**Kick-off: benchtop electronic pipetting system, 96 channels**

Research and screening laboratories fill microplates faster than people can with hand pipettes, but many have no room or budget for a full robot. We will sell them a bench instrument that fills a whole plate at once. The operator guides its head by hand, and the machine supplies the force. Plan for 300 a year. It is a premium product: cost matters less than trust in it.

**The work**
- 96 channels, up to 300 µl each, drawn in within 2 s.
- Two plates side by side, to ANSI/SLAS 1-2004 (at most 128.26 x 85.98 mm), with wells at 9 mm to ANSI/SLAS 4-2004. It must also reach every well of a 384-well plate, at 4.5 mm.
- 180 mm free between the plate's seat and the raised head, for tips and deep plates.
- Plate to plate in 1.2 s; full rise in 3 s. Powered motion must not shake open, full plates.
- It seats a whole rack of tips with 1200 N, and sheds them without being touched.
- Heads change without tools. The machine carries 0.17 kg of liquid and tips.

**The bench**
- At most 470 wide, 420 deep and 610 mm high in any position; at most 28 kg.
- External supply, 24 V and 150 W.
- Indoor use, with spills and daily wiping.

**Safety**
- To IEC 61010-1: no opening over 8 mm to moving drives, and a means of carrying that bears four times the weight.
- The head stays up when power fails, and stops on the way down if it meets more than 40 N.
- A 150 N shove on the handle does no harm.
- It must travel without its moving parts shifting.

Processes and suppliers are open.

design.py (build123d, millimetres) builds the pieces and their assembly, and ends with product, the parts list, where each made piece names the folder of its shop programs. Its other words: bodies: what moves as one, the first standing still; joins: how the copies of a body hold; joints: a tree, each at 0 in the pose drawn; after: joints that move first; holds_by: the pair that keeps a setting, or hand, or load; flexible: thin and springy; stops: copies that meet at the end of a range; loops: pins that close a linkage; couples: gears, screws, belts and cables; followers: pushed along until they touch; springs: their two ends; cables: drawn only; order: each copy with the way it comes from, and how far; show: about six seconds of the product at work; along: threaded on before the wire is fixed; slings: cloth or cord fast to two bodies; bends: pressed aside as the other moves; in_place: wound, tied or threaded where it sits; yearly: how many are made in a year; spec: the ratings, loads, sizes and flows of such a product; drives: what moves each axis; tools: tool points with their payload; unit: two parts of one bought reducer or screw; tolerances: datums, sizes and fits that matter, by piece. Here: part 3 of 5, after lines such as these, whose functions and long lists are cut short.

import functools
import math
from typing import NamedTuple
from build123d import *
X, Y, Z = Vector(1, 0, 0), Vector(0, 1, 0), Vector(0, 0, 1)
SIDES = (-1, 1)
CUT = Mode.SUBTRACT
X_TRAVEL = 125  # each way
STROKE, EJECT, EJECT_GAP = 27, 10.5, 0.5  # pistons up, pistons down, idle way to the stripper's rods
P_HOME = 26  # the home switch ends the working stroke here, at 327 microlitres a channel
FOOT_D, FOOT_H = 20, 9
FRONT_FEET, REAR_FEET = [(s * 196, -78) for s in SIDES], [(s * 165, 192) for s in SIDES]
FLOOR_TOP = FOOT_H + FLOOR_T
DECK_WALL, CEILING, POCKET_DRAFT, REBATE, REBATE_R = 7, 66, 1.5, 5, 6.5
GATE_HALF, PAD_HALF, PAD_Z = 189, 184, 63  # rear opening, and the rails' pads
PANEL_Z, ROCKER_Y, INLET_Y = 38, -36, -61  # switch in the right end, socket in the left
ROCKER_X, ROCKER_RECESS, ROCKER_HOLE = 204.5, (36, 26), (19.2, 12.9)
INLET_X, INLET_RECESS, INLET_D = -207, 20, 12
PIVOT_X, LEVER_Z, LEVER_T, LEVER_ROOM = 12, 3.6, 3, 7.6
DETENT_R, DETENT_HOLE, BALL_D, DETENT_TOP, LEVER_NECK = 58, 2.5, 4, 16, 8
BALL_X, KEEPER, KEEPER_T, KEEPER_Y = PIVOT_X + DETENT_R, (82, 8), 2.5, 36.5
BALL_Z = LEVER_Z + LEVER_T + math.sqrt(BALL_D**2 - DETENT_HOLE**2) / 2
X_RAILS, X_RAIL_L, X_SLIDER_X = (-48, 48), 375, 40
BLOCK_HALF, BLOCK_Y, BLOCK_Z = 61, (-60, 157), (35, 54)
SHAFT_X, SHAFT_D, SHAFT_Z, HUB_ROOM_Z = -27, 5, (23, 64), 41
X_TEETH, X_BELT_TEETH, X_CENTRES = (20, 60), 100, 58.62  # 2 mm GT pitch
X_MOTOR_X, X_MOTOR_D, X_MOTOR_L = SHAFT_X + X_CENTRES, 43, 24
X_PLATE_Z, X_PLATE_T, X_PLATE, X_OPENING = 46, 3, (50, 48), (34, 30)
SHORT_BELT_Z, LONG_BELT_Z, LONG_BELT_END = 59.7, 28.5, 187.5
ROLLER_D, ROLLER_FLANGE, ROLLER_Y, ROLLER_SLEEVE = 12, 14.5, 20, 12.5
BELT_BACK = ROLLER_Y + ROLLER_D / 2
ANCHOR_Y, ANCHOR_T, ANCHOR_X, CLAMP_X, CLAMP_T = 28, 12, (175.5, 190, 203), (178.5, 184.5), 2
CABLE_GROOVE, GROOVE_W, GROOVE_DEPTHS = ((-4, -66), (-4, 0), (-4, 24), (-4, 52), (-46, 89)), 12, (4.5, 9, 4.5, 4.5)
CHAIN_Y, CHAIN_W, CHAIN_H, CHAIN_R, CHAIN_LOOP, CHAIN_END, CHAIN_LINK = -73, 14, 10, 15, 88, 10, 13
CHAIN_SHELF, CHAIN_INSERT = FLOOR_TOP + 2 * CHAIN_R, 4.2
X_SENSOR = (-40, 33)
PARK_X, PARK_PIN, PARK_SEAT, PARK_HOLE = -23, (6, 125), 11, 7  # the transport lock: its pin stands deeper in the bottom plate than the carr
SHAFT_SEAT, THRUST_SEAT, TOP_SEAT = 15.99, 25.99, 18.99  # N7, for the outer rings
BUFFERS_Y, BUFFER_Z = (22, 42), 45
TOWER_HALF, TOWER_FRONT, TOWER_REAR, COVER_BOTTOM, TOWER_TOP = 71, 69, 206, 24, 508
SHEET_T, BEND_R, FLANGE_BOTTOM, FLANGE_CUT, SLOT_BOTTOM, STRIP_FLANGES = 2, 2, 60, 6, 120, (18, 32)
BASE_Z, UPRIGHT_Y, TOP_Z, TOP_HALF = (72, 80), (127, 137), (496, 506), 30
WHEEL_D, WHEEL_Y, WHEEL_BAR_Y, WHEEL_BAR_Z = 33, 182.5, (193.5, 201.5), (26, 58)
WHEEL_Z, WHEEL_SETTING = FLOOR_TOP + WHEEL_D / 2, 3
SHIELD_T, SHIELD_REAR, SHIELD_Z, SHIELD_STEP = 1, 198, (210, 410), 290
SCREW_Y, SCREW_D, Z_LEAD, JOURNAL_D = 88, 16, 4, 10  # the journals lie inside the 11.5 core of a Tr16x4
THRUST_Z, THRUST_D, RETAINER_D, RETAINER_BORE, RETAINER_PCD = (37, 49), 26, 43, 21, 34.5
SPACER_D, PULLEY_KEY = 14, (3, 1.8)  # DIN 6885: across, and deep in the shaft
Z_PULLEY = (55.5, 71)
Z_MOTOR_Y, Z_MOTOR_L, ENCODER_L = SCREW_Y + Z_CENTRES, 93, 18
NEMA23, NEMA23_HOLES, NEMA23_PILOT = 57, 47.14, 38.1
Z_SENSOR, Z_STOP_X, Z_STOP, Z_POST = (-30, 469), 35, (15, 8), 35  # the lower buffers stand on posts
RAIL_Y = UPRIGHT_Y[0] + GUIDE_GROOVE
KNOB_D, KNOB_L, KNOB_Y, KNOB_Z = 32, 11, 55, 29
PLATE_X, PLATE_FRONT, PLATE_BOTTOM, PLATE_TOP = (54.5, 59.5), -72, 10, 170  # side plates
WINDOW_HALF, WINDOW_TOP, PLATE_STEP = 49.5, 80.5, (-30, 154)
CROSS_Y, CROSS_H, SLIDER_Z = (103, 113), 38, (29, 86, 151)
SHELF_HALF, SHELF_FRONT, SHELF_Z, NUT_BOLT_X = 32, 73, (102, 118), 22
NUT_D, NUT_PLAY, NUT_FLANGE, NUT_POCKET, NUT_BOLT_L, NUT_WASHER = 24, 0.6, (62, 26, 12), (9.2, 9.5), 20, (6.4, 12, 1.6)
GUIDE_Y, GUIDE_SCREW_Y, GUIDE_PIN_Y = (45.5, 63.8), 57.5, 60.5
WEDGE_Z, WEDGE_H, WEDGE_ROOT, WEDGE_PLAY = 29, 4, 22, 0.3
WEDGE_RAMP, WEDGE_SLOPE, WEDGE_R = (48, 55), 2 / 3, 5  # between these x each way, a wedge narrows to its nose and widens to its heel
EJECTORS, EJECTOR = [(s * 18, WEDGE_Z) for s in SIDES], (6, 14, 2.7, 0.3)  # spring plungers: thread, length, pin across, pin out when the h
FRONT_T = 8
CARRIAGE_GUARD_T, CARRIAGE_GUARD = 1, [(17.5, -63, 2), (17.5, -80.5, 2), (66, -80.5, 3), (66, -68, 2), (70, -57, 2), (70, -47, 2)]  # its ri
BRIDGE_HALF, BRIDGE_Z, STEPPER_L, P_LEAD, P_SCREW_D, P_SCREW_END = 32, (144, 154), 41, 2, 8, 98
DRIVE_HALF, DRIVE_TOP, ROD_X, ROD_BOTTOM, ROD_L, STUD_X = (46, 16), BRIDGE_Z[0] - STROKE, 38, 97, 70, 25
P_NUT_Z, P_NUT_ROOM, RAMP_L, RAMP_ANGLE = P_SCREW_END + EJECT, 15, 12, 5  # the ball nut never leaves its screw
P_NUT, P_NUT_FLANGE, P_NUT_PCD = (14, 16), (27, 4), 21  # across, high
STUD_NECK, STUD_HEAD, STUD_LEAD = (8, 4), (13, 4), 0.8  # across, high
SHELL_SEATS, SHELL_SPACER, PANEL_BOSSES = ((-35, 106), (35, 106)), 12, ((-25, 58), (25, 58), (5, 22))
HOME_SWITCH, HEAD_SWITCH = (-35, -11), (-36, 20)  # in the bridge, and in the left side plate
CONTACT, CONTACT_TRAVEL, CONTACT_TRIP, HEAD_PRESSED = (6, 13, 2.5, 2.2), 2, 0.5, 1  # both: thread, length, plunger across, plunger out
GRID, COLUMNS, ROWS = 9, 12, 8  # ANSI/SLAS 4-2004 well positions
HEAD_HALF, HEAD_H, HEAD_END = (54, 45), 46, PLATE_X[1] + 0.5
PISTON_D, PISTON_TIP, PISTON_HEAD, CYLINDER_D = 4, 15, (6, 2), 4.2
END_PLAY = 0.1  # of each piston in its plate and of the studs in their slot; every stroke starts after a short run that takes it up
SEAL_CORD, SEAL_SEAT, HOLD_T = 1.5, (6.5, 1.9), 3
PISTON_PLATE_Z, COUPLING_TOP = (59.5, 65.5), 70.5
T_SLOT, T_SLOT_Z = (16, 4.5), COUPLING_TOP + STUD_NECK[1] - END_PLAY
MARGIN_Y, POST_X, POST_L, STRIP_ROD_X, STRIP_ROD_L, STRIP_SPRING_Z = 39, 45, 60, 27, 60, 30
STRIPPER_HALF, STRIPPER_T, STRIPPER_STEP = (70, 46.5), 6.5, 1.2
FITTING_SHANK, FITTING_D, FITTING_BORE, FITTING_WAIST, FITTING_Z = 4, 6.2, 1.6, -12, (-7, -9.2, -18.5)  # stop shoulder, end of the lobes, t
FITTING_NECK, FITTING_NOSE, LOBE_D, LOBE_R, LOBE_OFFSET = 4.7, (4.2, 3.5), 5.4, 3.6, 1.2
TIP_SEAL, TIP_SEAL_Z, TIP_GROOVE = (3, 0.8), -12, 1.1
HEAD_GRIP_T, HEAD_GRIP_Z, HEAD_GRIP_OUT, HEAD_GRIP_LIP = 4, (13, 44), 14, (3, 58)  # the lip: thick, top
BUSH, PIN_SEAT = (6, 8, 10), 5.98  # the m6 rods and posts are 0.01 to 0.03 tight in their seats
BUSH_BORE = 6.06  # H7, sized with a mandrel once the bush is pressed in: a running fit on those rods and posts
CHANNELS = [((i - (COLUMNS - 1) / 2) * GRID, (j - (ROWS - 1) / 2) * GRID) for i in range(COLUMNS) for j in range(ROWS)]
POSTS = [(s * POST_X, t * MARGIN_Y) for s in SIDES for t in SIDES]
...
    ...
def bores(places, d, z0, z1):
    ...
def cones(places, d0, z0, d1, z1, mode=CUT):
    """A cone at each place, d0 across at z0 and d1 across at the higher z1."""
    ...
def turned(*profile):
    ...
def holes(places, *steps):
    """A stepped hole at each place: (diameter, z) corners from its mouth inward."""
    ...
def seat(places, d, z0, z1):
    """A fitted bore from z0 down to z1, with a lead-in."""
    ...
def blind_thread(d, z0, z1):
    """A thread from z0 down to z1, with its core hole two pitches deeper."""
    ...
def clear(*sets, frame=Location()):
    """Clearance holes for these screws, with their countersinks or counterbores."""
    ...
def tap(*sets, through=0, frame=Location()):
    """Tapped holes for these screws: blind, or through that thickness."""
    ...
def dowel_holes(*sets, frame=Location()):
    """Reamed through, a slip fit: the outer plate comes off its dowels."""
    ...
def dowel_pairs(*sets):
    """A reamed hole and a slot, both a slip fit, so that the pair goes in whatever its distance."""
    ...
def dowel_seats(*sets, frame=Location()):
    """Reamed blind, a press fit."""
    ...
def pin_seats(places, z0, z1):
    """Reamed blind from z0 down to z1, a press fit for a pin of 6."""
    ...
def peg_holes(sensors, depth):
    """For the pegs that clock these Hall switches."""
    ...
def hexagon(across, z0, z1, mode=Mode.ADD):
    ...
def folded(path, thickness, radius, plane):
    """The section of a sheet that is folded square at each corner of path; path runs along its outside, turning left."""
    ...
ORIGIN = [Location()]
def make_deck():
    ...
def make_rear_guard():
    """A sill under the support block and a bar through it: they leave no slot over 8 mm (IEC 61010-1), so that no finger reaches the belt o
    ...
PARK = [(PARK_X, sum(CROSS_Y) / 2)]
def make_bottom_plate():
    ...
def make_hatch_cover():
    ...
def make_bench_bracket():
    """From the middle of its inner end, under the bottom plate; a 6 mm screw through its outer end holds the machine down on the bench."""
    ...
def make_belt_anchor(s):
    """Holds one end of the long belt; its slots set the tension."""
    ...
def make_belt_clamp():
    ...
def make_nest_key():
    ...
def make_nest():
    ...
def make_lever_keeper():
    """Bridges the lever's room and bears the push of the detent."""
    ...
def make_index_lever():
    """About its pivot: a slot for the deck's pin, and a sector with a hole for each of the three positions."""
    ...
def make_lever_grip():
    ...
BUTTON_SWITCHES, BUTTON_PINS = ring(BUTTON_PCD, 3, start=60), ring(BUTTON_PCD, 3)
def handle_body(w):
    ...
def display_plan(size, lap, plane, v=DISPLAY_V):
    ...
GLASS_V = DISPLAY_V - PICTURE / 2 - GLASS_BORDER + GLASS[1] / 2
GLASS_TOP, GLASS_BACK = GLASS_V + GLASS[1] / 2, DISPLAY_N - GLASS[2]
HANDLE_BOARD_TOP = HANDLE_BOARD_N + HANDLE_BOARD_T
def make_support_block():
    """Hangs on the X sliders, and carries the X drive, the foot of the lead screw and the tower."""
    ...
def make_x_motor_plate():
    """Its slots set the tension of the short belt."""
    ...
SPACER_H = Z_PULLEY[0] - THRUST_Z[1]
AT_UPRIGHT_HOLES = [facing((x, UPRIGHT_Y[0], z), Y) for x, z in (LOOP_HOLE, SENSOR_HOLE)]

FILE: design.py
def make_upright():
    y0, y1 = UPRIGHT_Y
    with BuildPart() as plate:
        extrude(rectangle(-BLOCK_HALF, BLOCK_HALF, BASE_Z[1], TOP_Z[1], 1, front(y1)), y1 - y0)
        bores(AT_UPRIGHT_HOLES, GROMMET[1], 0, y1 - y0)
        bores([facing((-x, y0, MAIN_BOARD_Z + y), Y) for x, y in MAIN_HOLES], 3, 0, y1 - y0)
        block(-MGN15["w"] / 2, MGN15["w"] / 2 + 0.5, y0, RAIL_Y, BASE_Z[1], TOP_Z[1], CUT)  # the rail lies against the left wall
        clear(TOP_SCREWS, CARRY_SCREWS)
        tap(Z_RAIL_SCREWS, through=y1 - RAIL_Y)
        tap(Z_SENSOR_SCREWS, TOWER_CLIP_SCREWS, through=y1 - y0)
        tap(UPRIGHT_SCREWS, SHIELD_SCREWS)
        dowel_seats(UPRIGHT_PINS)
        peg_holes(AT_SENSORS[1:], 2)
    return plate.part


TOP_BEARING_Z = TOP_Z[0] + 2


def make_top_plate():
    z0, z1 = TOP_Z
    with BuildPart() as plate:
        extrude(rectangle(-TOP_HALF, TOP_HALF, TOWER_FRONT + SHEET_T + BEND_R, UPRIGHT_Y[0], 1, level(z0)), z1 - z0)
        seat([facing((0, SCREW_Y, z0), -Z)], TOP_SEAT, 0, z0 - TOP_BEARING_Z - 5)
        bores([(0, SCREW_Y)], 16, z0, z1)
        tap(TOP_SCREWS)
        tap(STRIP_TOP_SCREWS, through=z1 - z0)
    return plate.part


def make_wheel_bar():
    """The wheel is set in its slot until it bears on the bottom plate."""
    y0, y1 = WHEEL_BAR_Y
    with BuildPart() as bar:
        extrude(rectangle(-BLOCK_HALF, BLOCK_HALF, *WHEEL_BAR_Z, 1, front(y1)), y1 - y0)
        for w, depth in ((CLEARANCE[6], y1 - y0), (COUNTERBORE[6], WHEEL_SCREWS.sink)):
            extrude(slots([(0, WHEEL_Z)], w + WHEEL_SETTING, w, front(y1), 90), depth, mode=CUT)
        tap(WHEEL_BAR_SCREWS)
    return bar.part


SHIELD_VENTS = [(x, z) for x in range(-40, 41, 16) for z in (250, 310, 370)]
SHIELD_PATH = [(s * (BLOCK_HALF + SHIELD_T), y) for s, y in ((1, UPRIGHT_Y[0]), (1, SHIELD_REAR), (-1, SHIELD_REAR), (-1, UPRIGHT_Y[0]))]


def make_board_shield():
    x, y = SHIELD_PATH[0]
    with BuildPart() as shield:
        extrude(folded(SHIELD_PATH, SHIELD_T, SHIELD_T, level(SHIELD_Z[0])), SHIELD_Z[1] - SHIELD_Z[0], dir=Z)
        block(-x, x, y, UPRIGHT_Y[1] + 5, SHIELD_Z[0], SHIELD_STEP, CUT)
        extrude(slots(SHIELD_VENTS, 44, 5, front(SHIELD_REAR), 90), SHIELD_T, mode=CUT)
        clear(SHIELD_SCREWS)
    return shield.part


# ---- Carriage frame


def make_side_plate(s):
    y0, y1, (y, z) = PLATE_FRONT - 2, CROSS_Y[1] + 3, PLATE_STEP
    edge = [(y1, PLATE_BOTTOM, 2), (y1, PLATE_TOP, 2), (y, PLATE_TOP, 3), (y, z, 3), (y0, z, 6), (y0, PLATE_BOTTOM, 2)]
    window = [(-WINDOW_HALF, PLATE_BOTTOM, 1), (-WINDOW_HALF, WINDOW_TOP, 4), (WINDOW_HALF, WINDOW_TOP, 4), (WINDOW_HALF, PLATE_BOTTOM, 1)]  # the head's way in
    with BuildPart() as plate:
        extrude(outline(edge + window * (s > 0), side(s * PLATE_X[0])), PLATE_T, dir=s * X)
        clear(CROSS_ENDS, REAR_GUIDE_ENDS, FRONT_GUIDE_ENDS, FRONT_ENDS, BRIDGE_ENDS)
        dowel_holes(CROSS_PINS)
        dowel_pairs(GUIDE_PINS)
        bores([facing((0, y, z), s * X) for y, z in SHELL_SEATS], SHELL_SCREWS.d, *PLATE_X)
        if s > 0:
            extrude(slots([(KNOB_Y - 5, KNOB_Z)], 10 + CLEARANCE[5], CLEARANCE[5], side(PLATE_X[0])), PLATE_T, mode=CUT)
            bores([facing((0, y, TIE_Z), X) for y in TIES_Y], TIE_HOLE, *PLATE_X)
        else:
            clear(PANEL_SCREWS)
            bores([facing((0, y, z), -X) for y, z in EJECTORS], EJECTOR[0], *PLATE_X)
            bores([facing((0, *HEAD_SWITCH), -X)], CONTACT[0], *PLATE_X)
    return plate.part


def slider_groove(z0, z1):
    """The slider lies against its left wall."""
    half = MGN15["block"][1] / 2
    block(-half, half + 0.5, SLIDER_Y, CROSS_Y[1], z0, z1, CUT)


def make_cross_plate():
    own = Pos(0, 0, -SLIDER_Z[2])
    with BuildPart() as plate:
        block(-PLATE_X[0], PLATE_X[0], *CROSS_Y, -CROSS_H / 2, CROSS_H / 2)
        slider_groove(-CROSS_H / 2, CROSS_H / 2)
        clear(Z_SLIDER_SCREWS, frame=own)
        tap(CROSS_ENDS, TRIP_SCREWS, frame=own)
        tap(CARRIAGE_CLIP_SCREWS, through=CROSS_Y[1] - CROSS_Y[0], frame=own)
        dowel_seats(CROSS_PINS, frame=own)
        pin_seats([facing((*PARK[0], -CROSS_H / 2), -Z)], 0, -PARK_SEAT)  # the lower plate carries the park pin
    return plate.part


NUT_BOLTS = [(s * NUT_BOLT_X, SCREW_Y) for s in SIDES]


def make_nut_bracket():
    """The middle cross plate, with the shelf that hangs from the nut by two bolts; the nut lands on it to seat tips."""
    z0, z1 = SHELF_Z
    with BuildPart() as bracket:
        block(-PLATE_X[0], PLATE_X[0], *CROSS_Y, SLIDER_Z[1] - CROSS_H / 2, z1)
        block(-SHELF_HALF, SHELF_HALF, SHELF_FRONT, CROSS_Y[0], z0, z1)
        slider_groove(SLIDER_Z[1] - CROSS_H / 2, z1)
        seat([(0, SCREW_Y)], NUT_D + NUT_PLAY, z1, z0)
        bores(NUT_BOLTS, SHOULDER[6][2], z0, z1)
        clear(Z_SLIDER_SCREWS)
        tap(CROSS_ENDS)
        dowel_seats(CROSS_PINS)
    return bracket.part


AT_WEDGE = Plane((0, HEAD_HALF[1], WEDGE_Z), x_dir=X, z_dir=Y).location


def wedge_root(nose, play):
    """The outline of a wedge on the head's side."""
    (start, end), straight, shift = WEDGE_RAMP, WEDGE_ROOT / 2 + play, play / WEDGE_SLOPE
    ramp = lambda x: (x, WEDGE_ROOT / 2 + WEDGE_SLOPE * math.copysign(min(abs(x), end) - start, x))
    upper = [*[ramp(x) for x in (nose, -end) if x >= nose], (shift - start, straight, WEDGE_R), (shift + start, straight), ramp(end), ramp(HEAD_END)]
    return outline([(x, -z, *r) for x, z, *r in upper] + upper[::-1])


def wedge(nose, play, mode=Mode.ADD):
    """The head's rear wedge, or its groove, with flanks of 45 degrees."""
    with BuildPart() as rib:
        extrude(wedge_root(nose, play), WEDGE_H + play, taper=45)
    add(AT_WEDGE * rib.part, mode=mode)


def ramp_flanks(s=1):
    """The middle of each flank on which the head seats, behind it or in front."""
    (start, end), h = WEDGE_RAMP, WEDGE_H / 2
    half = lambda t: WEDGE_ROOT / 2 + t * WEDGE_SLOPE * (end - start) / 2 - h * math.hypot(1, WEDGE_SLOPE)
    return [[t * (start + end) / 2, s * (HEAD_HALF[1] + h), WEDGE_Z + u * half(t)] for t in SIDES for u in SIDES]


def make_wedge_guide():
    """The head's nose enters the flared mouth with 8 mm to spare; the knob seats nose and heel on the groove's two ramps without play.

    Their flanks lie at 23 degrees to the head's way, so they let go up to a friction of 0.43; at 0.5 they keep 40 N of the knob's 500, and two spring plungers push with 62.
    """
    with BuildPart() as guide:
        block(-PLATE_X[0], PLATE_X[0], *GUIDE_Y, WEDGE_Z - CROSS_H / 2, WEDGE_Z + CROSS_H / 2)
        wedge(-HEAD_END, WEDGE_PLAY, CUT)
        tap(REAR_GUIDE_ENDS)
        dowel_seats(GUIDE_PINS)
        holes([facing((PLATE_X[0], KNOB_Y, KNOB_Z), X)], *blind_thread(5, 0, -10))
    return guide.part


def make_front_plate():
    with BuildPart() as plate:
        block(-PLATE_X[0], PLATE_X[0], PLATE_FRONT, PLATE_FRONT + FRONT_T, WEDGE_Z - CROSS_H / 2, WEDGE_Z + CROSS_H / 2)
        tap(CELL_SCREWS, through=FRONT_T)
        tap(FRONT_ENDS, ARM_SCREWS, CARRIAGE_GUARD_SCREWS)
    return plate.part


def make_carriage_guard():
    """Shuts the way from below, in front of the head, to the piston drive."""
    with BuildPart() as guard:
        extrude(outline(CARRIAGE_GUARD + [(-u, v, r) for u, v, r in CARRIAGE_GUARD[::-1]], level(PLATE_BOTTOM - CARRIAGE_GUARD_T)), CARRIAGE_GUARD_T)
        clear(CARRIAGE_GUARD_SCREWS)
    return guard.part


GUIDE_RODS = [(s * ROD_X, 0) for s in SIDES]

def make_bridge():
    z0, z1 = BRIDGE_Z
    with BuildPart() as bridge:
        extrude(rectangle(-PLATE_X[0], PLATE_X[0], -BRIDGE_HALF, BRIDGE_HALF, 1, level(z0)), z1 - z0)
        seat(ORIGIN, NEMA23_PILOT + 0.05, z1, z0)
        seat(GUIDE_RODS, BUSH[1], z1, z0)
        bores(CARRIAGE_HOLES, 3, z0, z1)
        bores([HOME_SWITCH], CONTACT[0], z0, z1)
        clear(STEPPER_SCREWS)
        tap(BRIDGE_ENDS)
    return bridge.part


def make_drive_block():
    """Carries the ball nut; the head's two studs slide into its T-slot, whose ramps draw the pistons level from 1 mm high or low."""
    (x, y), rise = DRIVE_HALF, RAMP_L * math.tan(math.radians(RAMP_ANGLE))
    z = COUPLING_TOP + STUD_NECK[1]
    with BuildPart() as part:
        extrude(rectangle(-x, x, -y, y, 1, level(COUPLING_TOP)), DRIVE_TOP - COUPLING_TOP)
        block(-x, x, -STUD_NECK[0] / 2 - 0.5, STUD_NECK[0] / 2 + 0.5, COUPLING_TOP, z, CUT)
        block(-x, x, -T_SLOT[0] / 2, T_SLOT[0] / 2, T_SLOT_Z, T_SLOT_Z + T_SLOT[1], CUT)
        for at, s, half in ((COUPLING_TOP, 1, y), (T_SLOT_Z, -1, T_SLOT[0] / 2)):
            extrude(outline([(x - RAMP_L, at), (x, at), (x, at + s * rise)], Plane.XZ), half, both=True, mode=CUT)
        block(-P_NUT_ROOM, P_NUT_ROOM, -y, y, P_NUT_Z, DRIVE_TOP, CUT)
        bores(ORIGIN, P_SCREW_D + 2, COUPLING_TOP, P_NUT_Z)
        pin_seats(GUIDE_RODS, DRIVE_TOP, ROD_BOTTOM)
        tap(P_NUT_SCREWS)
    return part.part


def make_load_cell():
    """Each face of its square neck has two grids, one behind the other: their difference is the hand's push, sideways or upright, wherever the hand holds."""
    (z0, z1), x, (half, t), (y0, y1) = CELL_Z, CELL_HALF, CELL_FLANGE, CELL_NECK
    y, n, mid = PLATE_FRONT - t, NECK_W / 2, sum(CELL_Z) / 2
    right = [(half, PLATE_FRONT), (half, y), (x, y, 3.5), (x, y1), (n, y1, NECK_R), (n, y0, NECK_R), (x, y0), (x, STEM_Y - 9, 4)]
    with BuildPart() as cell:
        extrude(outline(right + [(-u, *rest) for u, *rest in right[::-1]], level(z0)), z1 - z0)
        for s in SIDES:
            extrude(rectangle(y0, y1, mid + s * n, mid + s * (n + 8), NECK_R, Plane.YZ), x, both=True, mode=CUT)
        block(-STEM_W / 2 - 0.05, STEM_W / 2 + 0.05, STEM_Y - 9, y0 + NECK_R, STEM_Z[0], z1, CUT)  # clocks the handle's stem
        clear(CELL_SCREWS, STEM_SCREWS)
    return cell.part


def make_handle_stem():
    h = STEM_W / 2
    with BuildPart() as stem:
        block(-h, h, STEM_Y - h, STEM_Y + h, *STEM_Z)
        tap(STEM_SCREWS)
        clear(HANDLE_SCREWS._replace(sink=0))
    return stem.part


# ---- Head


def make_cylinder_block():
    x, y = HEAD_HALF
    with BuildPart() as part:
        block(-x, HEAD_END, -y, y, 0, HEAD_H)
        wedge(-x, 0)
        mirror(about=Plane.XZ)
        holes(CHANNELS, (SEAL_SEAT[0], HEAD_H), (SEAL_SEAT[0], HEAD_H - SEAL_SEAT[1]), (CYLINDER_D, HEAD_H - SEAL_SEAT[1]), (CYLINDER_D, 0.3), (CYLINDER_D + 0.6, 0))
        holes(POSTS, (BUSH[1] + 0.8, HEAD_H), (BUSH[1], HEAD_H - 0.4), (BUSH[1], HEAD_H - BUSH[2]), (6.6, HEAD_H - BUSH[2]), (6.6, 0))
        holes(STRIP_RODS, (7.5, HEAD_H), (7.5, STRIP_SPRING_Z), (4.2, STRIP_SPRING_Z), (4.2, 0))
        tap(HOLD_SCREWS, HEAD_GRIP_SCREWS)
    return part.part


def head_plate(z0, z1):
    extrude(rectangle(-HEAD_HALF[0], HEAD_HALF[0], -HEAD_HALF[1], HEAD_HALF[1], 2, level(z0)), z1 - z0)


def make_seal_plate():
    z0, z1 = HEAD_H, HEAD_H + HOLD_T
    with BuildPart() as plate:
        head_plate(z0, z1)
        bores(CHANNELS, PISTON_D + 0.4, z0, z1)
        bores(POSTS, 6.6, z0, z1)
        bores(STRIP_RODS, 7.6, z0, z1)
        clear(HOLD_SCREWS)
    return plate.part


def make_piston_plate():
    z0, z1 = PISTON_PLATE_Z
    floor = z1 - PISTON_HEAD[1] - END_PLAY
    with BuildPart() as plate:
        head_plate(z0, z1)
        holes(CHANNELS, (PISTON_HEAD[0] + 0.4, z1), (PISTON_HEAD[0] + 0.4, floor), (PISTON_D + 0.3, floor), (PISTON_D + 0.3, z0))
        seat(POSTS, PIN_SEAT, z1, z0)
        bores(STRIP_RODS, 7.6, z0, STRIP_ROD_L + SHOULDER[4][1] + EJECT_GAP)
        tap(COUPLING_SCREWS, through=z1 - z0)
    return plate.part


def make_coupling_plate():
    with BuildPart() as plate:
        head_plate(PISTON_PLATE_Z[1], COUPLING_TOP)
        clear(COUPLING_SCREWS)
        tap(STUD_SCREWS, through=COUPLING_TOP - PISTON_PLATE_Z[1])
    return plate.part


def make_drive_stud():
    (neck, z), (head, h) = STUD_NECK, STUD_HEAD
    with BuildPart() as stud:
        turned((0, 0), (neck, 0), (neck, z), (head - 2 * STUD_LEAD, z), (head, z + STUD_LEAD), (head, z + h - 0.5), (head - 1, z + h), (0, z + h))
        clear(STUD_SCREWS._replace(seats=down([(0, 0)], z + h)))
    return stud.part


def make_stripper_plate():
    """Its underside rises in steps from the middle, so that the tips leave two rows at a time and the rods are loaded evenly; the last step pushes its tips' rims 0.5 past their seals."""
    x, y = STRIPPER_HALF
    right = [(x - 12, -y), (x, 7 - y), (x, y - 7), (x - 12, y)]
    with BuildPart() as plate:
        extrude(outline([(u, v, 3) for u, v in right] + [(-u, -v, 3) for u, v in right], level(-STRIPPER_T)), STRIPPER_T)
        for k in (1, 2, 3):
            for s in SIDES:
                extrude(rectangle(-6 * GRID - 3, 6 * GRID + 3, s * k * GRID, s * 4 * GRID, 3.5, level(-STRIPPER_T)), k * STRIPPER_STEP, dir=Z, mode=CUT)
        bores(CHANNELS, FITTING_D + 0.5, -STRIPPER_T, 0)
        bores(STRIP_RODS, SHOULDER[4][2], -STRIPPER_T, 0)
    return plate.part


HEAD_GRIP_Y = (-HEAD_HALF[1], KNOB_Y + 4.8)


def make_head_grip():
    """Four fingers hook behind its lip to draw the head out; its ear stands off the side plate, so that the knob drives the head on to its ramps."""
    x0, x1, t, (z0, z1), (lip, top) = HEAD_END, HEAD_END + HEAD_GRIP_OUT, HEAD_GRIP_T, HEAD_GRIP_Z, HEAD_GRIP_LIP
    section = [(x0, z0), (x0 + t, z0), (x0 + t, z1 - t), (x1, z1 - t), (x1, top), (x1 - lip, top), (x1 - lip, z1), (x0, z1)]
    with BuildPart() as grip:
        extrude(outline(section, front(HEAD_GRIP_Y[0])), HEAD_GRIP_Y[1] - HEAD_GRIP_Y[0], dir=Y)
        bores([facing((HEAD_END, KNOB_Y, KNOB_Z), X)], CLEARANCE[5], 0, HEAD_GRIP_T)
        clear(HEAD_GRIP_SCREWS)
    return grip.part


PISTON_L = PISTON_PLATE_Z[1] - PISTON_TIP


def make_piston():
    d, (head, h) = PISTON_D, PISTON_HEAD
    with BuildPart() as piston:
        turned((0, 0), (d - 0.6, 0), (d, 0.8), (d, PISTON_L - h), (head, PISTON_L - h), (head, PISTON_L), (0, PISTON_L))
    return piston.part


TIP_GROOVE_ROOT = TIP_SEAL[0] + 0.04


def make_tip_fitting():
    """A tip's rim snaps over three lobes and up to the stop shoulder, and an O-ring seals it, in a groove that is turned after moulding; epoxy holds and seals the shank in the block."""
    d, b, (shoulder, lobes, tip), (nose, end) = CYLINDER_D - 0.12, FITTING_BORE, FITTING_Z, FITTING_NOSE
    root, upper, lower = TIP_GROOVE_ROOT, TIP_SEAL_Z + TIP_GROOVE / 2, TIP_SEAL_Z - TIP_GROOVE / 2
    with BuildPart() as barb:
        turned((nose - 1, shoulder - 0.5), (FITTING_NECK, shoulder - 0.5), (LOBE_D, shoulder - 1), (LOBE_D, shoulder - 1.3), (nose, lobes), (nose - 1, lobes))
        for centre in ring(2 * LOBE_OFFSET, 3):
            rods([centre], 2 * LOBE_R, lobes, shoulder, Mode.INTERSECT)
    with BuildPart() as fitting:
        turned((b + 0.4, FITTING_SHANK), (d - 0.6, FITTING_SHANK), (d, FITTING_SHANK - 0.6), (d, 0), (FITTING_D, 0), (FITTING_D, shoulder), (FITTING_NECK, shoulder), (FITTING_NECK, shoulder - 0.5),
               (nose, shoulder - 0.5), (nose, upper), (root, upper), (root, lower), (nose - 0.2, lower), (end, tip), (b + 0.3, tip), (b, FITTING_WAIST))
        add(barb.part)
    return fitting.part


# ---- Springs and boards

SPRINGS = {  # wire, outside, active coils, free length, fitted length
    "detent": (0.5, 3.8, 4, 8.3, round(DETENT_TOP - BALL_Z - 1.35, 2)), "limit": (0.8, 8.6, 6, 21.5, NUT_POCKET[1]), "stripper": (0.6, 6.6, 14, 40, STRIP_ROD_L - STRIP_SPRING_Z),
    "key": (0.25, 3.2, 4, 6.5, KEY_POCKET[1] - HANDLE_BOARD_TOP)}


def make_spring(kind):
    wire, d, _, _, length = SPRINGS[kind]
    with BuildPart() as spring:
        turned((d - 2 * wire, 0), (d, 0), (d, length), (d - 2 * wire, length))
    return spring.part


def bare_board(plan, screws, d, thickness):
    with BuildPart() as board:
        extrude(plan, thickness)
        bores(screws, d, 0, thickness)
    return board.part


def make_main_board():
    x, y = MAIN_BOARD[0] / 2, MAIN_BOARD[1] / 2
    return bare_board(rectangle(-x, x, -y, y), MAIN_HOLES, 3.2, BOARD_T)


def make_carriage_board():
    x, y = CARRIAGE_BOARD[0] / 2, CARRIAGE_BOARD[1] / 2
    return bare_board(rectangle(-x, x, -y, y), CARRIAGE_HOLES + BUTTON_PINS, 3.3, BOARD_T)


def make_handle_board():
    return bare_board(outline(HANDLE_BOARD), [*HANDLE_HOLES, *KEY_PINS], 2.4, HANDLE_BOARD_T)




def sleeve(bore, outside, z0, z1):
    with BuildPart() as part:
        turned((bore, z0), (outside, z0), (outside, z1), (bore, z1))
    return part.part


@functools.cache
def screw(standard, d, length):
    tip = (0, -length), (0.78 * d, -length), (d, 0.11 * d - length)
    head, key, top = {
        "ISO4762": (((d, 0), (w := {2: 3.8, 3: 5.5, 4: 7, 6: 10}.get(d, 0), 0), (w, 0.9 * d), (0.9 * w, d)), {2: 1.5, 3: 2.5, 4: 3, 6: 5}.get(d), d),
        "ISO7380": (((d, 0), (w := {3: 5.7, 4: 7.6, 5: 9.5, 6: 10.5}.get(d, 0), 0), (w, 0.08 * d), (0.84 * w, 0.33 * d), (0.9 * d, 0.55 * d)), {3: 2, 4: 2.5, 5: 3, 6: 4}.get(d), 0.55 * d),
        "ISO10642": (((d, -0.62 * d), (2.24 * d, 0)), {3: 2, 4: 2.5, 5: 3}.get(d), 0),
        "ISO4026": (((d, 0),), d / 2, 0),
        "TAPPING": (((d, 0), (4.2, 0), (4.2, 1.06), (2.8, 1.83)), 1.5, 1.83),
    }[standard]
    with BuildPart() as part:
        turned(*(((0, -length), (0.4, -length), (d, 0.8 * d - length)) if standard == "TAPPING" else tip), *head, (0, top))
        hexagon(key, top - 0.45 * d, top, CUT)
    return part.part


def fitted(screws, frame=Location()):
    part = Pos(0, 0, -screws.length) * dowel(screws.d, screws.length) if screws.standard == "ISO2338" else screw(*screws[:3])
    return [frame * place * part for place in screws.places]


def shoulder_screw(d, length):
    """z = 0 under the head."""
    head, h, thread, reach = SHOULDER[d]
    with BuildPart() as part:
        turned((0, -length - reach), (thread, -length - reach), (thread, -length), (d, -length), (d, 0), (head, 0), (head, h), (0, h))
        hexagon(d / 2, h / 2, h, CUT)
    return part.part


def dowel(d, length):
    with BuildPart() as part:
        turned((0, 0), (0.8 * d, 0), (d, 0.1 * d), (d, length - 0.1 * d), (0.8 * d, length), (0, length))
    return part.part


def index_pin():
    with BuildPart() as part:
        add(dowel(4, 12))
        block(-0.3, 0.3, -2, 2, 10.6, 12, CUT)
    return part.part


def disc(d, h):
    with BuildPart() as part:
        rods(ORIGIN, d, 0, h)
    return part.part


def bush():
    """Its outside is s7."""
    return sleeve(BUSH_BORE, BUSH[1] + 0.03, 0, BUSH[2])


def ball(d):
    with BuildPart() as part:
        Sphere(d / 2)
    return part.part


def o_ring(bore, cord):
    with BuildPart() as part:
        Torus((bore + cord) / 2, cord / 2)
    return part.part


def bumper(d, h):
    with BuildPart() as part:
        turned((0, 0), (d, 0), (0.84 * d, -h), (0, -h))
    return part.part


def foot():
    with BuildPart() as part:
        turned((5.5, 0), (FOOT_D, 0), (FOOT_D, 3 - FOOT_H), (FOOT_D - 4, -FOOT_H), (11, -FOOT_H), (11, -4), (5.5, -4))
    return part.part


def stud_buffer():
    with BuildPart() as part:
        turned((0, -8), (4, -8), (4, 0), (Z_STOP[0], 0), Z_STOP, (0, Z_STOP[1]))
    return part.part


SPACER_THREAD = {3: 6, 4: 10}


def hex_spacer(length, d=3):
    """Male below and female above."""
    with BuildPart() as part:
        hexagon({3: 5.5, 4: 7}[d], 0, length)
        rods(ORIGIN, d, -2 * d, 0)
        bores(ORIGIN, d, length - SPACER_THREAD[d], length)
    return part.part


LOCK_NUT_H = 7.6


def lock_nut():
    with BuildPart() as part:
        turned((JOURNAL_D, 0), (15, 0), (15, 2.4), (18, 2.4), (18, LOCK_NUT_H - 1), (SPACER_D, LOCK_NUT_H), (JOURNAL_D, LOCK_NUT_H))
        with PolarLocations(9, 4):
            Box(3, 3, 2 * LOCK_NUT_H, mode=CUT)
    return part.part


def rail_section(size, play):
    w, h = size["w"] / 2 + play, size["h"] + play
    right = [(w, 0), (w, 0.55 * h), (w - 0.8, 0.68 * h), (w, 0.81 * h), (w, h)]
    return outline(right + [(-u, v) for u, v in right[::-1]], Plane.YZ)


def rail(size, length):
    """Along x about its middle, standing on z = 0."""
    count = int((length - 8) // size["pitch"]) + 1
    with BuildPart() as part:
        extrude(rail_section(size, 0), length / 2, both=True)
        holes([((k - (count - 1) / 2) * size["pitch"], 0) for k in range(count)], (6, size["h"]), (6, size["seat"]), (3.5, size["seat"]), (3.5, 0))
    return part.part


def slider(size):
    length, w, h = size["block"]
    with BuildPart() as part:
        block(-length / 2, length / 2, -w / 2, w / 2, size["lift"], h)
        extrude(rail_section(size, 0.04), length / 2, both=True, mode=CUT)
        bores(square(size["holes"][0] / 2, size["holes"][1] / 2), 3, h - size["tapped"], h)
    return part.part


def pulley(teeth, gt, bore, z0, z1, hub=(), screws=None, at=Location(), keyway=False, flanged=True):
    """A toothed pulley from z0 to z1; hub: further (diameter, z0, z1)."""
    pitch, land, tooth, _ = gt
    d = teeth * pitch / math.pi - 2 * land
    with BuildPart() as part:
        rods(ORIGIN, d, z0, z1)
        bores(ring(d - 2 * (tooth - 0.3 * pitch), teeth), 0.62 * pitch, z0, z1)
        for low in (z0, z1 - 0.8) * flanged:
            rods(ORIGIN, d + 3.5, low, low + 0.8)
        for step in hub:
            rods(ORIGIN, *step)
        bores(ORIGIN, bore, z0 - 10, z1 + 10)
        if screws:
            bores([at.inverse() * p for p in screws.places], screws.d, d, -screws.length - 1)
        if keyway:
            block(-PULLEY_KEY[0] / 2, PULLEY_KEY[0] / 2, 0, bore / 2 + 1.4, z0, z1, CUT)
            cones(ORIGIN, bore, z1 - 0.5, bore + 1, z1)
    return part.part


def roller():
    """Its flanges keep the long belt on its track."""
    half = [(7.1, 5.5), (ROLLER_FLANGE, 5.5), (ROLLER_FLANGE, 4.8), (ROLLER_D, 4.8)]
    with BuildPart() as part:
        turned(*half, *[(d, -z) for d, z in half[::-1]])
    return part.part


def belt_half(start, heading, moves, gt):
    """A toothed belt's outline from a tooth's middle along (length, 0) and (radius, degrees) moves; the teeth face left."""
    pitch, land, tooth, back = gt
    runs, p, t, s = [], Vector(start), heading, 0
    for size, angle in moves:
        length = size * abs(math.radians(angle)) if angle else size
        runs.append((s, length, p, t, size, angle))
        centre = p + t.rotate(Axis.Z, math.copysign(90, angle)) * size
        p, t, s = centre + (p - centre).rotate(Axis.Z, angle) if angle else p + t * size, t.rotate(Axis.Z, angle), s + length

    def at(along, left):
        s0, length, p, t, size, angle = [r for r in runs if r[0] <= along + 1e-9][-1]
        turn, centre = angle * (along - s0) / length, p + t.rotate(Axis.Z, math.copysign(90, angle)) * size
        return (centre + (p - centre).rotate(Axis.Z, turn) if angle else p + t * (along - s0)) + t.rotate(Axis.Z, turn + 90) * left

    crest = land + tooth
    corners = [((k + f) * pitch, h) for k in range(round(s / pitch) + 1) for f, h in ((-0.26, land), (-0.13, crest - 0.12), (0.13, crest - 0.12), (0.26, land))]
    corners = [(0, crest - 0.12)] + [c for c in corners if 0 < c[0] < s - 0.05]
    points = [at(0, -back), *(at(*c) for c in corners), at(s, corners[-1][1]), at(s, -back)]
    edges = [Edge.make_line(a, b) for a, b in zip(points, points[1:])]
    for s0, length, *_, angle in runs:
        a, m, b = (at(s0 + f * length, -back) for f in (0, 0.5, 1))
        edges.append(Edge.make_three_point_arc(a, m, b) if angle else Edge.make_line(a, b))
    return Face(Wire(edges))


def closed_belt(teeth, centres, gt, width):
    """Round two pulleys, at the origin and further along x."""
    r0, r1 = (n * gt[0] / math.tau for n in teeth)
    lean = math.degrees(math.asin((r1 - r0) / centres))
    with BuildPart() as belt:
        extrude(belt_half((-r0, 0), -Y, [(r0, 90 - lean), (centres * math.cos(math.radians(lean)), 0), (r1, 90 + lean)], gt), width / 2, both=True)
        mirror(about=Plane.XZ)
    return belt.part


def belt_loop():
    """The length of the long belt that travels with the tower: off one roller, round the drive pulley and on to the other."""
    r, turn = X_TEETH[0] * GT2[0] / math.tau, ROLLER_D / 2 + GT2[3]
    with BuildPart() as belt:
        extrude(belt_half((0, -r), X, [(r, 90), (ROLLER_Y, 0), (turn, -90)], GT2), 4.5, both=True)
        mirror(about=Plane.YZ)
    return belt.part


def belt_run(s):
    """The length of the long belt that stands still, from a roller to its anchor."""
    ends = sorted((SHAFT_X + s * ROLLER_X, s * LONG_BELT_END))
    with BuildPart() as belt:
        extrude(belt_half((ends[0], BELT_BACK + GT2[3]), X, [(ends[1] - ends[0], 0)], GT2), 4.5, both=True)
        clear(CLAMP_SCREWS, frame=Pos(0, 0, -LONG_BELT_Z))
    return belt.part


def flat_shaft(d, z0, z1, flat):
    with BuildPart() as shaft:
        rods(ORIGIN, d, z0, z1)
        block(-d, 0.5 - d / 2, -d, d, *flat, CUT)
    return shaft.part


def x_motor():
    """z = 0 on its face, shaft up."""
    with BuildPart() as motor:
        turned((0, -X_MOTOR_L), (X_MOTOR_D - 2, -X_MOTOR_L), (X_MOTOR_D, 1 - X_MOTOR_L), (X_MOTOR_D, 0), (12, 0), (12, 2), (5.1, 2), (5.1, -20), (0, -20))
        bores(ring(22, 3), 3, -4, 0)
    return motor.part


def nema23(length, encoder=0):
    """z = 0 on its face, shaft down."""
    h = NEMA23 / 2
    with BuildPart() as motor:
        extrude(rectangle(-h, h, -h, h, 4), length)
        rods(ORIGIN, NEMA23_PILOT, -1.6, 0)
        if encoder:
            rods(ORIGIN, 37, length, length + encoder)
        bores(ORIGIN, 8.1, -2, 30)
        bores(square(NEMA23_HOLES / 2, NEMA23_HOLES / 2), 4, 0, 10)
    return motor.part


def piston_screw():
    with BuildPart() as part:
        rods(ORIGIN, P_SCREW_D, P_SCREW_END, BRIDGE_Z[1] - 2)
        rods(ORIGIN, 8, BRIDGE_Z[1] - 2, BRIDGE_Z[1] + 29)
    return part.part


def piston_nut():
    with BuildPart() as nut:
        for d, high in (P_NUT_FLANGE, P_NUT):
            rods(ORIGIN, d, P_NUT_Z, P_NUT_Z + high)
        bores(ORIGIN, P_SCREW_D + 0.1, P_NUT_Z, P_NUT_Z + P_NUT[1])
        clear(P_NUT_SCREWS)
    return nut.part


SCREW_END, KEY_Z = THRUST_Z[0] - 9, (Z_PULLEY[0] + 1.5, Z_PULLEY[1] - 2)


def lead_screw():
    d, shoulder, top = JOURNAL_D, Z_PULLEY[1] + SPACER_H, TOP_BEARING_Z + 6
    with BuildPart() as part:
        turned((0, SCREW_END), (d - 1, SCREW_END), (d, SCREW_END + 0.5), (d, shoulder), (SCREW_D, shoulder), (SCREW_D, TOP_BEARING_Z - 1), (d, TOP_BEARING_Z - 1), (d, top - 0.5), (d - 1, top), (0, top))
        extrude(key_plan(d / 2), PULLEY_KEY[1], mode=CUT)
    return part.part


def key_plan(y):
    return slots([(0, sum(KEY_Z) / 2)], KEY_Z[1] - KEY_Z[0], PULLEY_KEY[0], front(y), 90)


def parallel_key():
    with BuildPart() as key:
        extrude(key_plan(JOURNAL_D / 2 + PULLEY_KEY[0] - PULLEY_KEY[1]), PULLEY_KEY[0])
    return key.part


def lead_nut():
    w, h, t = NUT_FLANGE
    with BuildPart() as nut:
        extrude(rectangle(-w / 2, w / 2, -h / 2, h / 2, 4), t)
        rods(ORIGIN, NUT_D, -24, 0)
        bores(ORIGIN, SCREW_D + 0.1, -24, t)
        (d, deep), bore = NUT_POCKET, 6 + NUT_PLAY
        holes([(s * NUT_BOLT_X, 0) for s in SIDES], (d, t), (d, t - deep), (bore, t - deep), (bore, 0))
    return nut.part


def flanged_outer_ring():
    with BuildPart() as part:
        turned((9.2, 0), (16, 0), (16, 4), (18, 4), (18, 5), (9.2, 5))
    return part.part


def stepped_sleeve(*profile):
    with BuildPart() as part:
        turned(*profile)
    return part.part


CHAIN_PIN = facing((CHAIN_END + CHAIN_LINK + 5, CHAIN_Y, CHAIN_SHELF + CHAIN_H / 2), Y)


def cable_chain():
    """A bought chain of hollow links, lying in its loop between the bottom plate and the bracket."""
    r, h, z = CHAIN_R, CHAIN_H / 2, FLOOR_TOP + CHAIN_H / 2 + CHAIN_R

    def band(half):
        with BuildSketch(front(CHAIN_Y)) as sketch:
            with Locations((CHAIN_LOOP - 100, z)):
                SlotCenterToCenter(200, 2 * (r + half))
                SlotCenterToCenter(200, 2 * (r - half), mode=CUT)
            add(rectangle(-300, CHAIN_END, 0, 100), mode=CUT)
        return sketch.sketch

    with BuildPart() as chain:
        extrude(band(h), CHAIN_W / 2, both=True)
        extrude(band(h - 2.2), CHAIN_W / 2 - 1.5, both=True, mode=CUT)
        for k in range(1, 6):
            block(CHAIN_END + k * CHAIN_LINK, CHAIN_END + k * CHAIN_LINK + 6, CHAIN_Y - CHAIN_W / 2 + 1.5, CHAIN_Y + CHAIN_W / 2 - 1.5, 0, 100, CUT)
        block(CHAIN_END, CHAIN_END + CHAIN_LINK, CHAIN_Y - CHAIN_W, CHAIN_Y + CHAIN_W, z, 100, CUT)
        for s in SIDES:
            rods([CHAIN_PIN], 4, s * (CHAIN_W / 2 - 1), s * (CHAIN_W / 2 + 1.5))
        rods([CHAIN_FOOT_SCREWS.seats[0][0][:2]], 7, FLOOR_TOP, FLOOR_TOP + CHAIN_INSERT)
        tap(CHAIN_FOOT_SCREWS, through=CHAIN_INSERT)
    return chain.part


def chain_end():
    with BuildPart() as link:
        block(CHAIN_END, CHAIN_END + CHAIN_LINK + 10, CHAIN_Y - CHAIN_W / 2 - 1.5, CHAIN_Y + CHAIN_W / 2 + 1.5, CHAIN_SHELF, CHAIN_SHELF + CHAIN_H)
        block(CHAIN_END + CHAIN_LINK - 0.2, CHAIN_LOOP, CHAIN_Y - CHAIN_W / 2 - 0.1, CHAIN_Y + CHAIN_W / 2 + 0.1, CHAIN_SHELF, CHAIN_SHELF + CHAIN_H, CUT)
        bores([CHAIN_PIN], 4.1, -CHAIN_W, CHAIN_W)
        block(CHAIN_END, CHAIN_END + CHAIN_LINK, CHAIN_Y - CHAIN_W / 2 + 1.5, CHAIN_Y + CHAIN_W / 2 - 1.5, CHAIN_SHELF + 2.2, CHAIN_SHELF + CHAIN_H, CUT)
        rods([CHAIN_HEAD_SCREWS.seats[0][0][:2]], 7, CHAIN_SHELF, CHAIN_SHELF + CHAIN_INSERT)
        tap(CHAIN_HEAD_SCREWS, through=CHAIN_INSERT)
    return link.part


def grommet(t):
    """Its flange lies on z = 0; its bead is pushed through the plate."""
    bore, hole, flange, bead = GROMMET
    return stepped_sleeve((bore, -2), (flange, -2), (flange, 0), (hole, 0), (hole, t), (bead, t), (hole - 1, t + 2), (bore, t + 2))


def cable_clip():
    """Stands on z = 0, and grips a flat cable that runs along y, on edge."""
    t, w = FLAT_CABLE
    with BuildPart() as clip:
        block(0, CLIP_SCREW + 4, -5, 5, 0, CLIP_T)
        block(-2.5, 2.5, -5, 5, 0, CLIP_H)
        block(-t / 2, t / 2, -5, 5, CLIP_H - w, CLIP_H, CUT)
        bores([(CLIP_SCREW, 0)], 3.2, 0, CLIP_T)
    return clip.part


def wire_clip():
    """Stands on z = 0, round a wire along x."""
    with BuildPart() as clip:
        block(-5, 5, -5, 5, 0, 0.8)
        block(-2, 2, -2.2, 2.2, 0, WIRE_LIFT + 1.8)
        bores([facing((0, 0, WIRE_LIFT), X)], 2.1, -2, 2)
    return clip.part


def cable_tie():
    """Through a hole of the right side plate, and round the two cables on its edge."""
    (x0, x1), top = PLATE_X, TIED_Z[1] + FLAT_CABLE[1] / 2
    with BuildPart() as tie:
        extrude(rectangle(x0 - 1, x1 + 1, TIE_Z, top + 1, 1, Plane.XZ), 1.25, both=True)
        block(x0 - 4, x0, -2.2, 2.2, TIE_Z + 1, TIE_Z + 5)
        block(x0, x1, -2, 2, TIE_Z + 1, top, CUT)
    return tie.part


def groove_tie():
    """Through the support block, it holds the leads on the groove's floor, clear of pulley, belt, rails and the deck's rear wall."""
    half, top = GROOVE_W / 2, LANE_TOP - BLOCK_Z[0]
    with BuildPart() as tie:
        extrude(rectangle(-half - 1, half + 1, -1, top + 1, 1, Plane.XZ), 1.25, both=True)
        block(-2, 2, -2.2, 2.2, -4, 0)
        block(-half, half, -2, 2, 0, top, CUT)
    return tie.part


def hall_switch():
    """Along x, standing on z = 0."""
    with BuildPart() as part:
        extrude(rectangle(-SENSOR[0] / 2, SENSOR[0] / 2, -SENSOR[1] / 2, SENSOR[1] / 2, 1), SENSOR[2])
        bores([(SENSOR_SCREW, 0)], 3.2, 0, SENSOR[2])
        rods([(SENSOR_PEG, 0)], 2, -1.5, 0)
    return part.part


def rocker_switch():
    with BuildPart() as part:
        block(-10.5, 10.5, -7.5, 7.5, 0, 2)
        block(-9.5, 9.5, -6.35, 6.35, -11, 0)
        extrude(outline([(-8.3, 2), (8.3, 2), (8.3, 5.1), (0, 3.1), (-8.3, 3.1)], Plane.XZ), 5, both=True)
        for s in SIDES:
            block(s * 3.1, s * 3.9, -2.4, 2.4, -17.1, -11)
    return part.part


def receptacle():
    """An insulated flag receptacle on a tab of the rocker switch, about that tab's middle; its wire leaves downward."""
    with BuildPart() as part:
        block(-4.5, 2.9, -1.8, 1.8, -4, 4)
        rods(ORIGIN, 3.6, -9, -4)
        block(-3.2, 2.9, -0.4, 0.4, -2.4, 2.4, CUT)
    return part.part


def fuse_holder():
    """Hangs from z = 0, along x; its fuse is drawn in one with it"""
    length, w, h = FUSE_HOLDER
    with BuildPart() as part:
        block(-length / 2, length / 2, -w / 2, w / 2, -6, 0)
        block(-8, 8, -w / 2 + 1.5, w / 2 - 1.5, -h, -6)
    return part.part


CONNECTOR_Z = (STEM_Z[0], STEM_Z[0] + 5.5, STEM_Z[0] + 9)


def handle_connector(half):
    """The socket, 0, or the plug, 1."""
    with BuildPart() as part:
        block(-4.2, 4.2, CONNECTOR_Y - 1.6, CONNECTOR_Y + 1.6, *CONNECTOR_Z[half:half + 2])
    return part.part


def grip_electrode():
    x, z0, z1 = ELECTRODE
    with BuildPart() as foil:
        block(-x, x, STEM_Y, -100, z0, z1)
        add(handle_body(HANDLE_WALL), mode=Mode.INTERSECT)
        add(handle_body(HANDLE_WALL + 0.4), mode=CUT)
    return foil.part


def power_socket():
    with BuildPart() as part:
        hexagon(14, 0, 2.5)
        turned((0, -15), (8, -15), (8, -10), (INLET_D, -10), (INLET_D, 0), (0, 0))
        holes(ORIGIN, (6, 2.5), (6, -8))
        rods(ORIGIN, 2.5, -8, 1)
    return part.part


@functools.cache
def socket(kind, ways):
    """A keyed board socket, standing on z = 0; its plug is drawn in one with it"""
    pitch, extra, w, h = SOCKET[kind]
    half = ((ways - 1) * pitch + extra) / 2
    with BuildPart() as part:
        block(-half, half, -w / 2, w / 2, 0, 0.6 * h)
        block(0.8 - half, half - 0.8, 0.8 - w / 2, w / 2 - 0.8, 0.6 * h, h)
        block(-1, 1, -w / 2, 0, 0.6 * h, 0.8 * h)
    return part.part


def socket_place(board, name):
    sockets, frame, under = {"main": (MAIN_SOCKETS, ON_MAIN_BOARD, False), "carriage": (CARRIAGE_SOCKETS, ON_CARRIAGE_BOARD, True), "handle": (HANDLE_SOCKETS, ON_HANDLE_BOARD, True)}[board]
    kind, ways, x, y = sockets[name]
    return kind, ways, frame * (Pos(x, y) * Rot(180, 0, 0) if under else Pos(x, y, BOARD_T))


def socket_copies(kind, ways):
    every = [socket_place(board, name) for board, sockets in (("main", MAIN_SOCKETS), ("carriage", CARRIAGE_SOCKETS), ("handle", HANDLE_SOCKETS)) for name in sockets]
    return [place * socket(kind, ways) for k, w, place in every if (k, w) == (kind, ways)]


def switch_case(size, travel, length=None, threaded=False):
    """A switch stands on z = 0; its plunger is captive between the lid and the floor."""
    across, high, d, _ = size
    with BuildPart() as case:
        if threaded:
            rods(ORIGIN, across, 0, high)
        else:
            block(-across / 2, across / 2, -(length or across) / 2, (length or across) / 2, 0, high)
        holes(ORIGIN, (d + 0.1, high), (d + 0.1, high - 0.6), (d + 1.6, high - 0.6), (d + 1.6, high - 1.6 - travel))
    return case.part


AT_TRIP = Plane((TRIP_X, CROSS_Y[0] - TRIP_SWITCH[0] / 2, TRIP_Z), x_dir=Y, z_dir=-Z).location

def trip_switch():
    with BuildPart() as case:
        add(switch_case(TRIP_SWITCH, TRIP_TRAVEL, 12.8))
        bores([AT_TRIP.inverse() * p for p in TRIP_SCREWS.places], 2.1, 0, -TRIP_SCREWS.grip)
    return case.part


def switch_plunger(size):
    _, high, d, out = size
    return stepped_sleeve((0, high - 1.6), (d + 1.5, high - 1.6), (d + 1.5, high - 0.6), (d, high - 0.6), (d, high + out), (0, high + out))


def spring_plunger():
    """Its pin's tip is on z = 0; it is drawn pressed, in one with its case"""
    d, length, pin, out = EJECTOR
    with BuildPart() as part:
        turned((0, -length - out), (d, -length - out), (d, -out), (pin, -out), (pin / 2, 0), (0, 0))
        hexagon(d / 2, -length - out, 2 - length, CUT)
    return part.part


def display():
    with BuildPart() as part:
        extrude(display_plan(GLASS, 0, level(GLASS_BACK), GLASS_V), GLASS[2])
    return part.part


def tail_socket():
    """On the handle board; its mouth faces the touch wheel."""
    with BuildPart() as part:
        block(-4.55, 4.55, TAIL_SOCKET_V - 4.4, TAIL_SOCKET_V + 1.2, HANDLE_BOARD_TOP, HANDLE_BOARD_TOP + 2)
    return part.part


def touch_wheel():
    with BuildPart() as part:
        rods(ORIGIN, WHEEL_PAD_D, -4, WHEEL_N)
        block(-6.4, 6.4, -1.3, 1.3, HANDLE_BOARD_TOP, -4)
        rods(ring(24, 4), 3, HANDLE_BOARD_TOP, -4)
    return part.part


def strain_gauge():
    with BuildPart() as part:
        block(-2.5, 2.5, -8, 8, 0, 0.4)
    return part.part


# ---- Places of the bought units

X_RAIL_AT = lambda x, y: Pos(x, y, PAD_Z) * Rot(180, 0, 0)
Z_RAIL_AT = lambda z: Plane((0, RAIL_Y, z), x_dir=Z, z_dir=-Y).location
AT_SHAFT, AT_X_MOTOR = Pos(SHAFT_X, 0), Pos(X_MOTOR_X, 0)
AT_SCREW, AT_Z_MOTOR = Pos(0, SCREW_Y), Pos(0, Z_MOTOR_Y) * Rot(0, 0, 90)
AT_WHEEL = facing((0, WHEEL_Y, WHEEL_Z), Y)
AT_SHAFT_BEARINGS = [AT_SHAFT * Pos(0, 0, BLOCK_Z[1] - 4), AT_SHAFT * Pos(0, 0, HUB_ROOM_Z + 4) * Rot(180, 0, 0)]
AT_PIVOTS = [nest * Pos(PIVOT_X, 0, LEVER_Z) for nest in NESTS]
AT_BALLS = [nest * Pos(BALL_X, 0, BALL_Z) for nest in NESTS]
AT_SENSORS = [Pos(*X_SENSOR, BLOCK_Z[1]), Plane((Z_SENSOR[0], UPRIGHT_Y[0], Z_SENSOR[1]), x_dir=-Z, z_dir=-Y).location]
AT_MAGNETS = [Pos(X_SENSOR[0] - X_TRAVEL + 5, X_SENSOR[1], PAD_Z), CARRIAGE * facing((Z_SENSOR[0], CROSS_Y[1], SLIDER_Z[2]), Y)]
CONTACT_REACH = CONTACT[1] + CONTACT[3]
AT_HOME_SWITCH = CARRIAGE * facing((*HOME_SWITCH, DRIVE_TOP + P_HOME - CONTACT_TRIP + CONTACT_REACH), -Z)
AT_HEAD_SWITCH = CARRIAGE * facing((HEAD_PRESSED - HEAD_HALF[0] - CONTACT_REACH, *HEAD_SWITCH), X)
AT_CLIPS = [Plane((TOWER_CLIP[0], UPRIGHT_Y[0], TOWER_CLIP[1]), x_dir=X, z_dir=-Y).location, CARRIAGE * Plane((CARRIAGE_CLIP[0], CROSS_Y[1], CARRIAGE_CLIP[1]), x_dir=-X, z_dir=Y).location]
AT_WIRE_CLIPS = [Pos(x, CEILING_WIRE, CEILING) * Rot(180, 0, 0) for x in (-100, 20, 140)] + [Pos(x, y, FLOOR_TOP) for x, y in zip((100, -80), FLOOR_WIRES)]
AT_KEYS = [ON_HANDLE_BOARD * Pos(0, v, HANDLE_BOARD_T) for v in (RUN_V, EJECT_SWITCH_V)]
AT_BUTTONS = [ON_CARRIAGE_BOARD * Pos(x, y, BOARD_T) for x, y in BUTTON_SWITCHES]
AT_GUIDES = [CARRIAGE, CARRIAGE * Pos(0, 0, 2 * WEDGE_Z) * Rot(180, 0, 0)]
AT_GAUGES = [CARRIAGE * Pos(0, sum(CELL_NECK) / 2, sum(CELL_Z) / 2) * Rot(0, a, 0) * Pos(0, 0, NECK_W / 2) for a in (0, 90, 180, 270)]
SHORT_PULLEY_Z, DRIVE_PULLEY_Z = (SHORT_BELT_Z - 4.2, SHORT_BELT_Z + 4.3), (LONG_BELT_Z - 5.8, LONG_BELT_Z + 5.8)


def on_grid(points, z, part):
    return [CARRIAGE * Pos(x, y, z) * part for x, y in points]


def copies(places, part):
    return [place * part for place in places]


def inserts(screws, length, frame=Location()):
    return copies([frame * p * Pos(0, 0, -screws.grip) for p in screws.places], sleeve(screws.d, screws.d + 1, -length, 0))


if __name__ == "__main__":
    assembly = Compound(children=[
        Location() * make_deck(),  # Deck-1
        Location() * make_bottom_plate(),  # Bottom plate-1
        *copies([Pos(x, y, FOOT_H) for x, y in FRONT_FEET + REAR_FEET], foot()),  # Foot
        *fitted(FRONT_FOOT_SCREWS),  # Front foot screw
        *fitted(REAR_FOOT_SCREWS),  # Rear foot screw
        *fitted(FLOOR_SCREWS),  # Bottom plate screw
        Location() * make_hatch_cover(),  # Hatch cover-1
        *fitted(HATCH_SCREWS),  # Hatch screw
        *copies(BENCH_PLACES, make_bench_bracket()),  # Bench bracket
        *fitted(BENCH_BRACKET_SCREWS),  # Bench bracket screw
        Plane((ROCKER_X, ROCKER_Y, PANEL_Z), x_dir=Y, z_dir=X).location * rocker_switch(),  # Power switch-1
        facing((INLET_X, INLET_Y, PANEL_Z), -X) * power_socket(),  # Power socket-1
        *copies([Pos(RECEPTACLE_X, ROCKER_Y + s * 3.5, PANEL_Z) for s in SIDES], receptacle()),  # Switch receptacle
        Pos(FUSE_X, CEILING_WIRE, CEILING) * fuse_holder(),  # Fuse holder-1
        *copies([X_RAIL_AT(0, y) for y in X_RAILS], rail(MGN9, X_RAIL_L)),  # X rail
        *fitted(X_RAIL_SCREWS),  # X rail screw
        Location() * make_belt_anchor(-1),  # Left belt anchor-1
        Location() * make_belt_anchor(1),  # Right belt anchor-1
        *fitted(ANCHOR_SCREWS),  # Anchor screw
        Pos(0, 0, LONG_BELT_Z) * belt_run(-1),  # Left belt run-1
        Pos(0, 0, LONG_BELT_Z) * belt_run(1),  # Right belt run-1
        Pos(SHAFT_X, 0, LONG_BELT_Z) * belt_loop(),  # Belt loop-1
        *copies([Pos(s * sum(CLAMP_X) / 2, CLAMP_Y, LONG_BELT_Z) * Rot(90, 0, 0) for s in SIDES], make_belt_clamp()),  # Belt clamp
        *fitted(CLAMP_SCREWS),  # Clamp screw
        Location() * make_rear_guard(),  # Rear guard-1
        *fitted(FENCE_SCREWS),  # Rear guard screw
        Location() * cable_chain(),  # Cable chain-1
        *fitted(CHAIN_FOOT_SCREWS),  # Chain foot screw
        *copies(AT_WIRE_CLIPS, wire_clip()),  # Wire clip
        *copies(AT_MAGNETS, disc(6, 3)),  # Magnet
        *copies(KEYS, make_nest_key()),  # Nest key
        *fitted(KEY_SCREWS),  # Key screw
        *copies(NESTS, make_nest()),  # Nest
        *copies([nest * Pos(0, 0, -5) for nest in NESTS], index_pin()),  # Index pin
        *copies(AT_PIVOTS, make_index_lever()),  # Index lever
        *copies([p * Rot(180, 0, 0) for p in AT_PIVOTS], shoulder_screw(4, 4)),  # Lever pivot
        *copies([p * Pos(0, 0, LEVER_T) for p in AT_PIVOTS], sleeve(4.3, 9, 0, 0.8)),  # Lever washer
        *copies([nest * Pos(BALL_X, 0, LEVER_Z - KEEPER_T) for nest in NESTS], make_lever_keeper()),  # Lever keeper
        *fitted(KEEPER_SCREWS),  # Keeper screw
        *copies(NESTS, make_lever_grip()),  # Lever grip
        *copies(AT_BALLS, ball(BALL_D)),  # Detent ball
        *copies([nest * Pos(BALL_X, 0, DETENT_TOP - SPRINGS["detent"][4]) for nest in NESTS], make_spring("detent")),  # Detent spring
        *copies([X_RAIL_AT(x, y) for x, y in X_SLIDERS], slider(MGN9)),  # X slider
        Location() * make_support_block(),  # Support block-1
        *fitted(X_SLIDER_SCREWS),  # X slider screw
        *copies([facing((s * BLOCK_HALF, y, BUFFER_Z), -s * X) for y in BUFFERS_Y for s in SIDES], bumper(10, 4)),  # X buffer
        Location() * make_x_motor_plate(),  # X motor plate-1
        *fitted(X_PLATE_SCREWS),  # X plate screw
        AT_X_MOTOR * Pos(0, 0, X_PLATE_Z) * x_motor(),  # X motor-1
        AT_X_MOTOR * flat_shaft(SHAFT_D, X_PLATE_Z - 19.9, SHORT_PULLEY_Z[1], SHORT_PULLEY_Z),  # X rotor-1
        *fitted(X_MOTOR_SCREWS),  # X motor screw
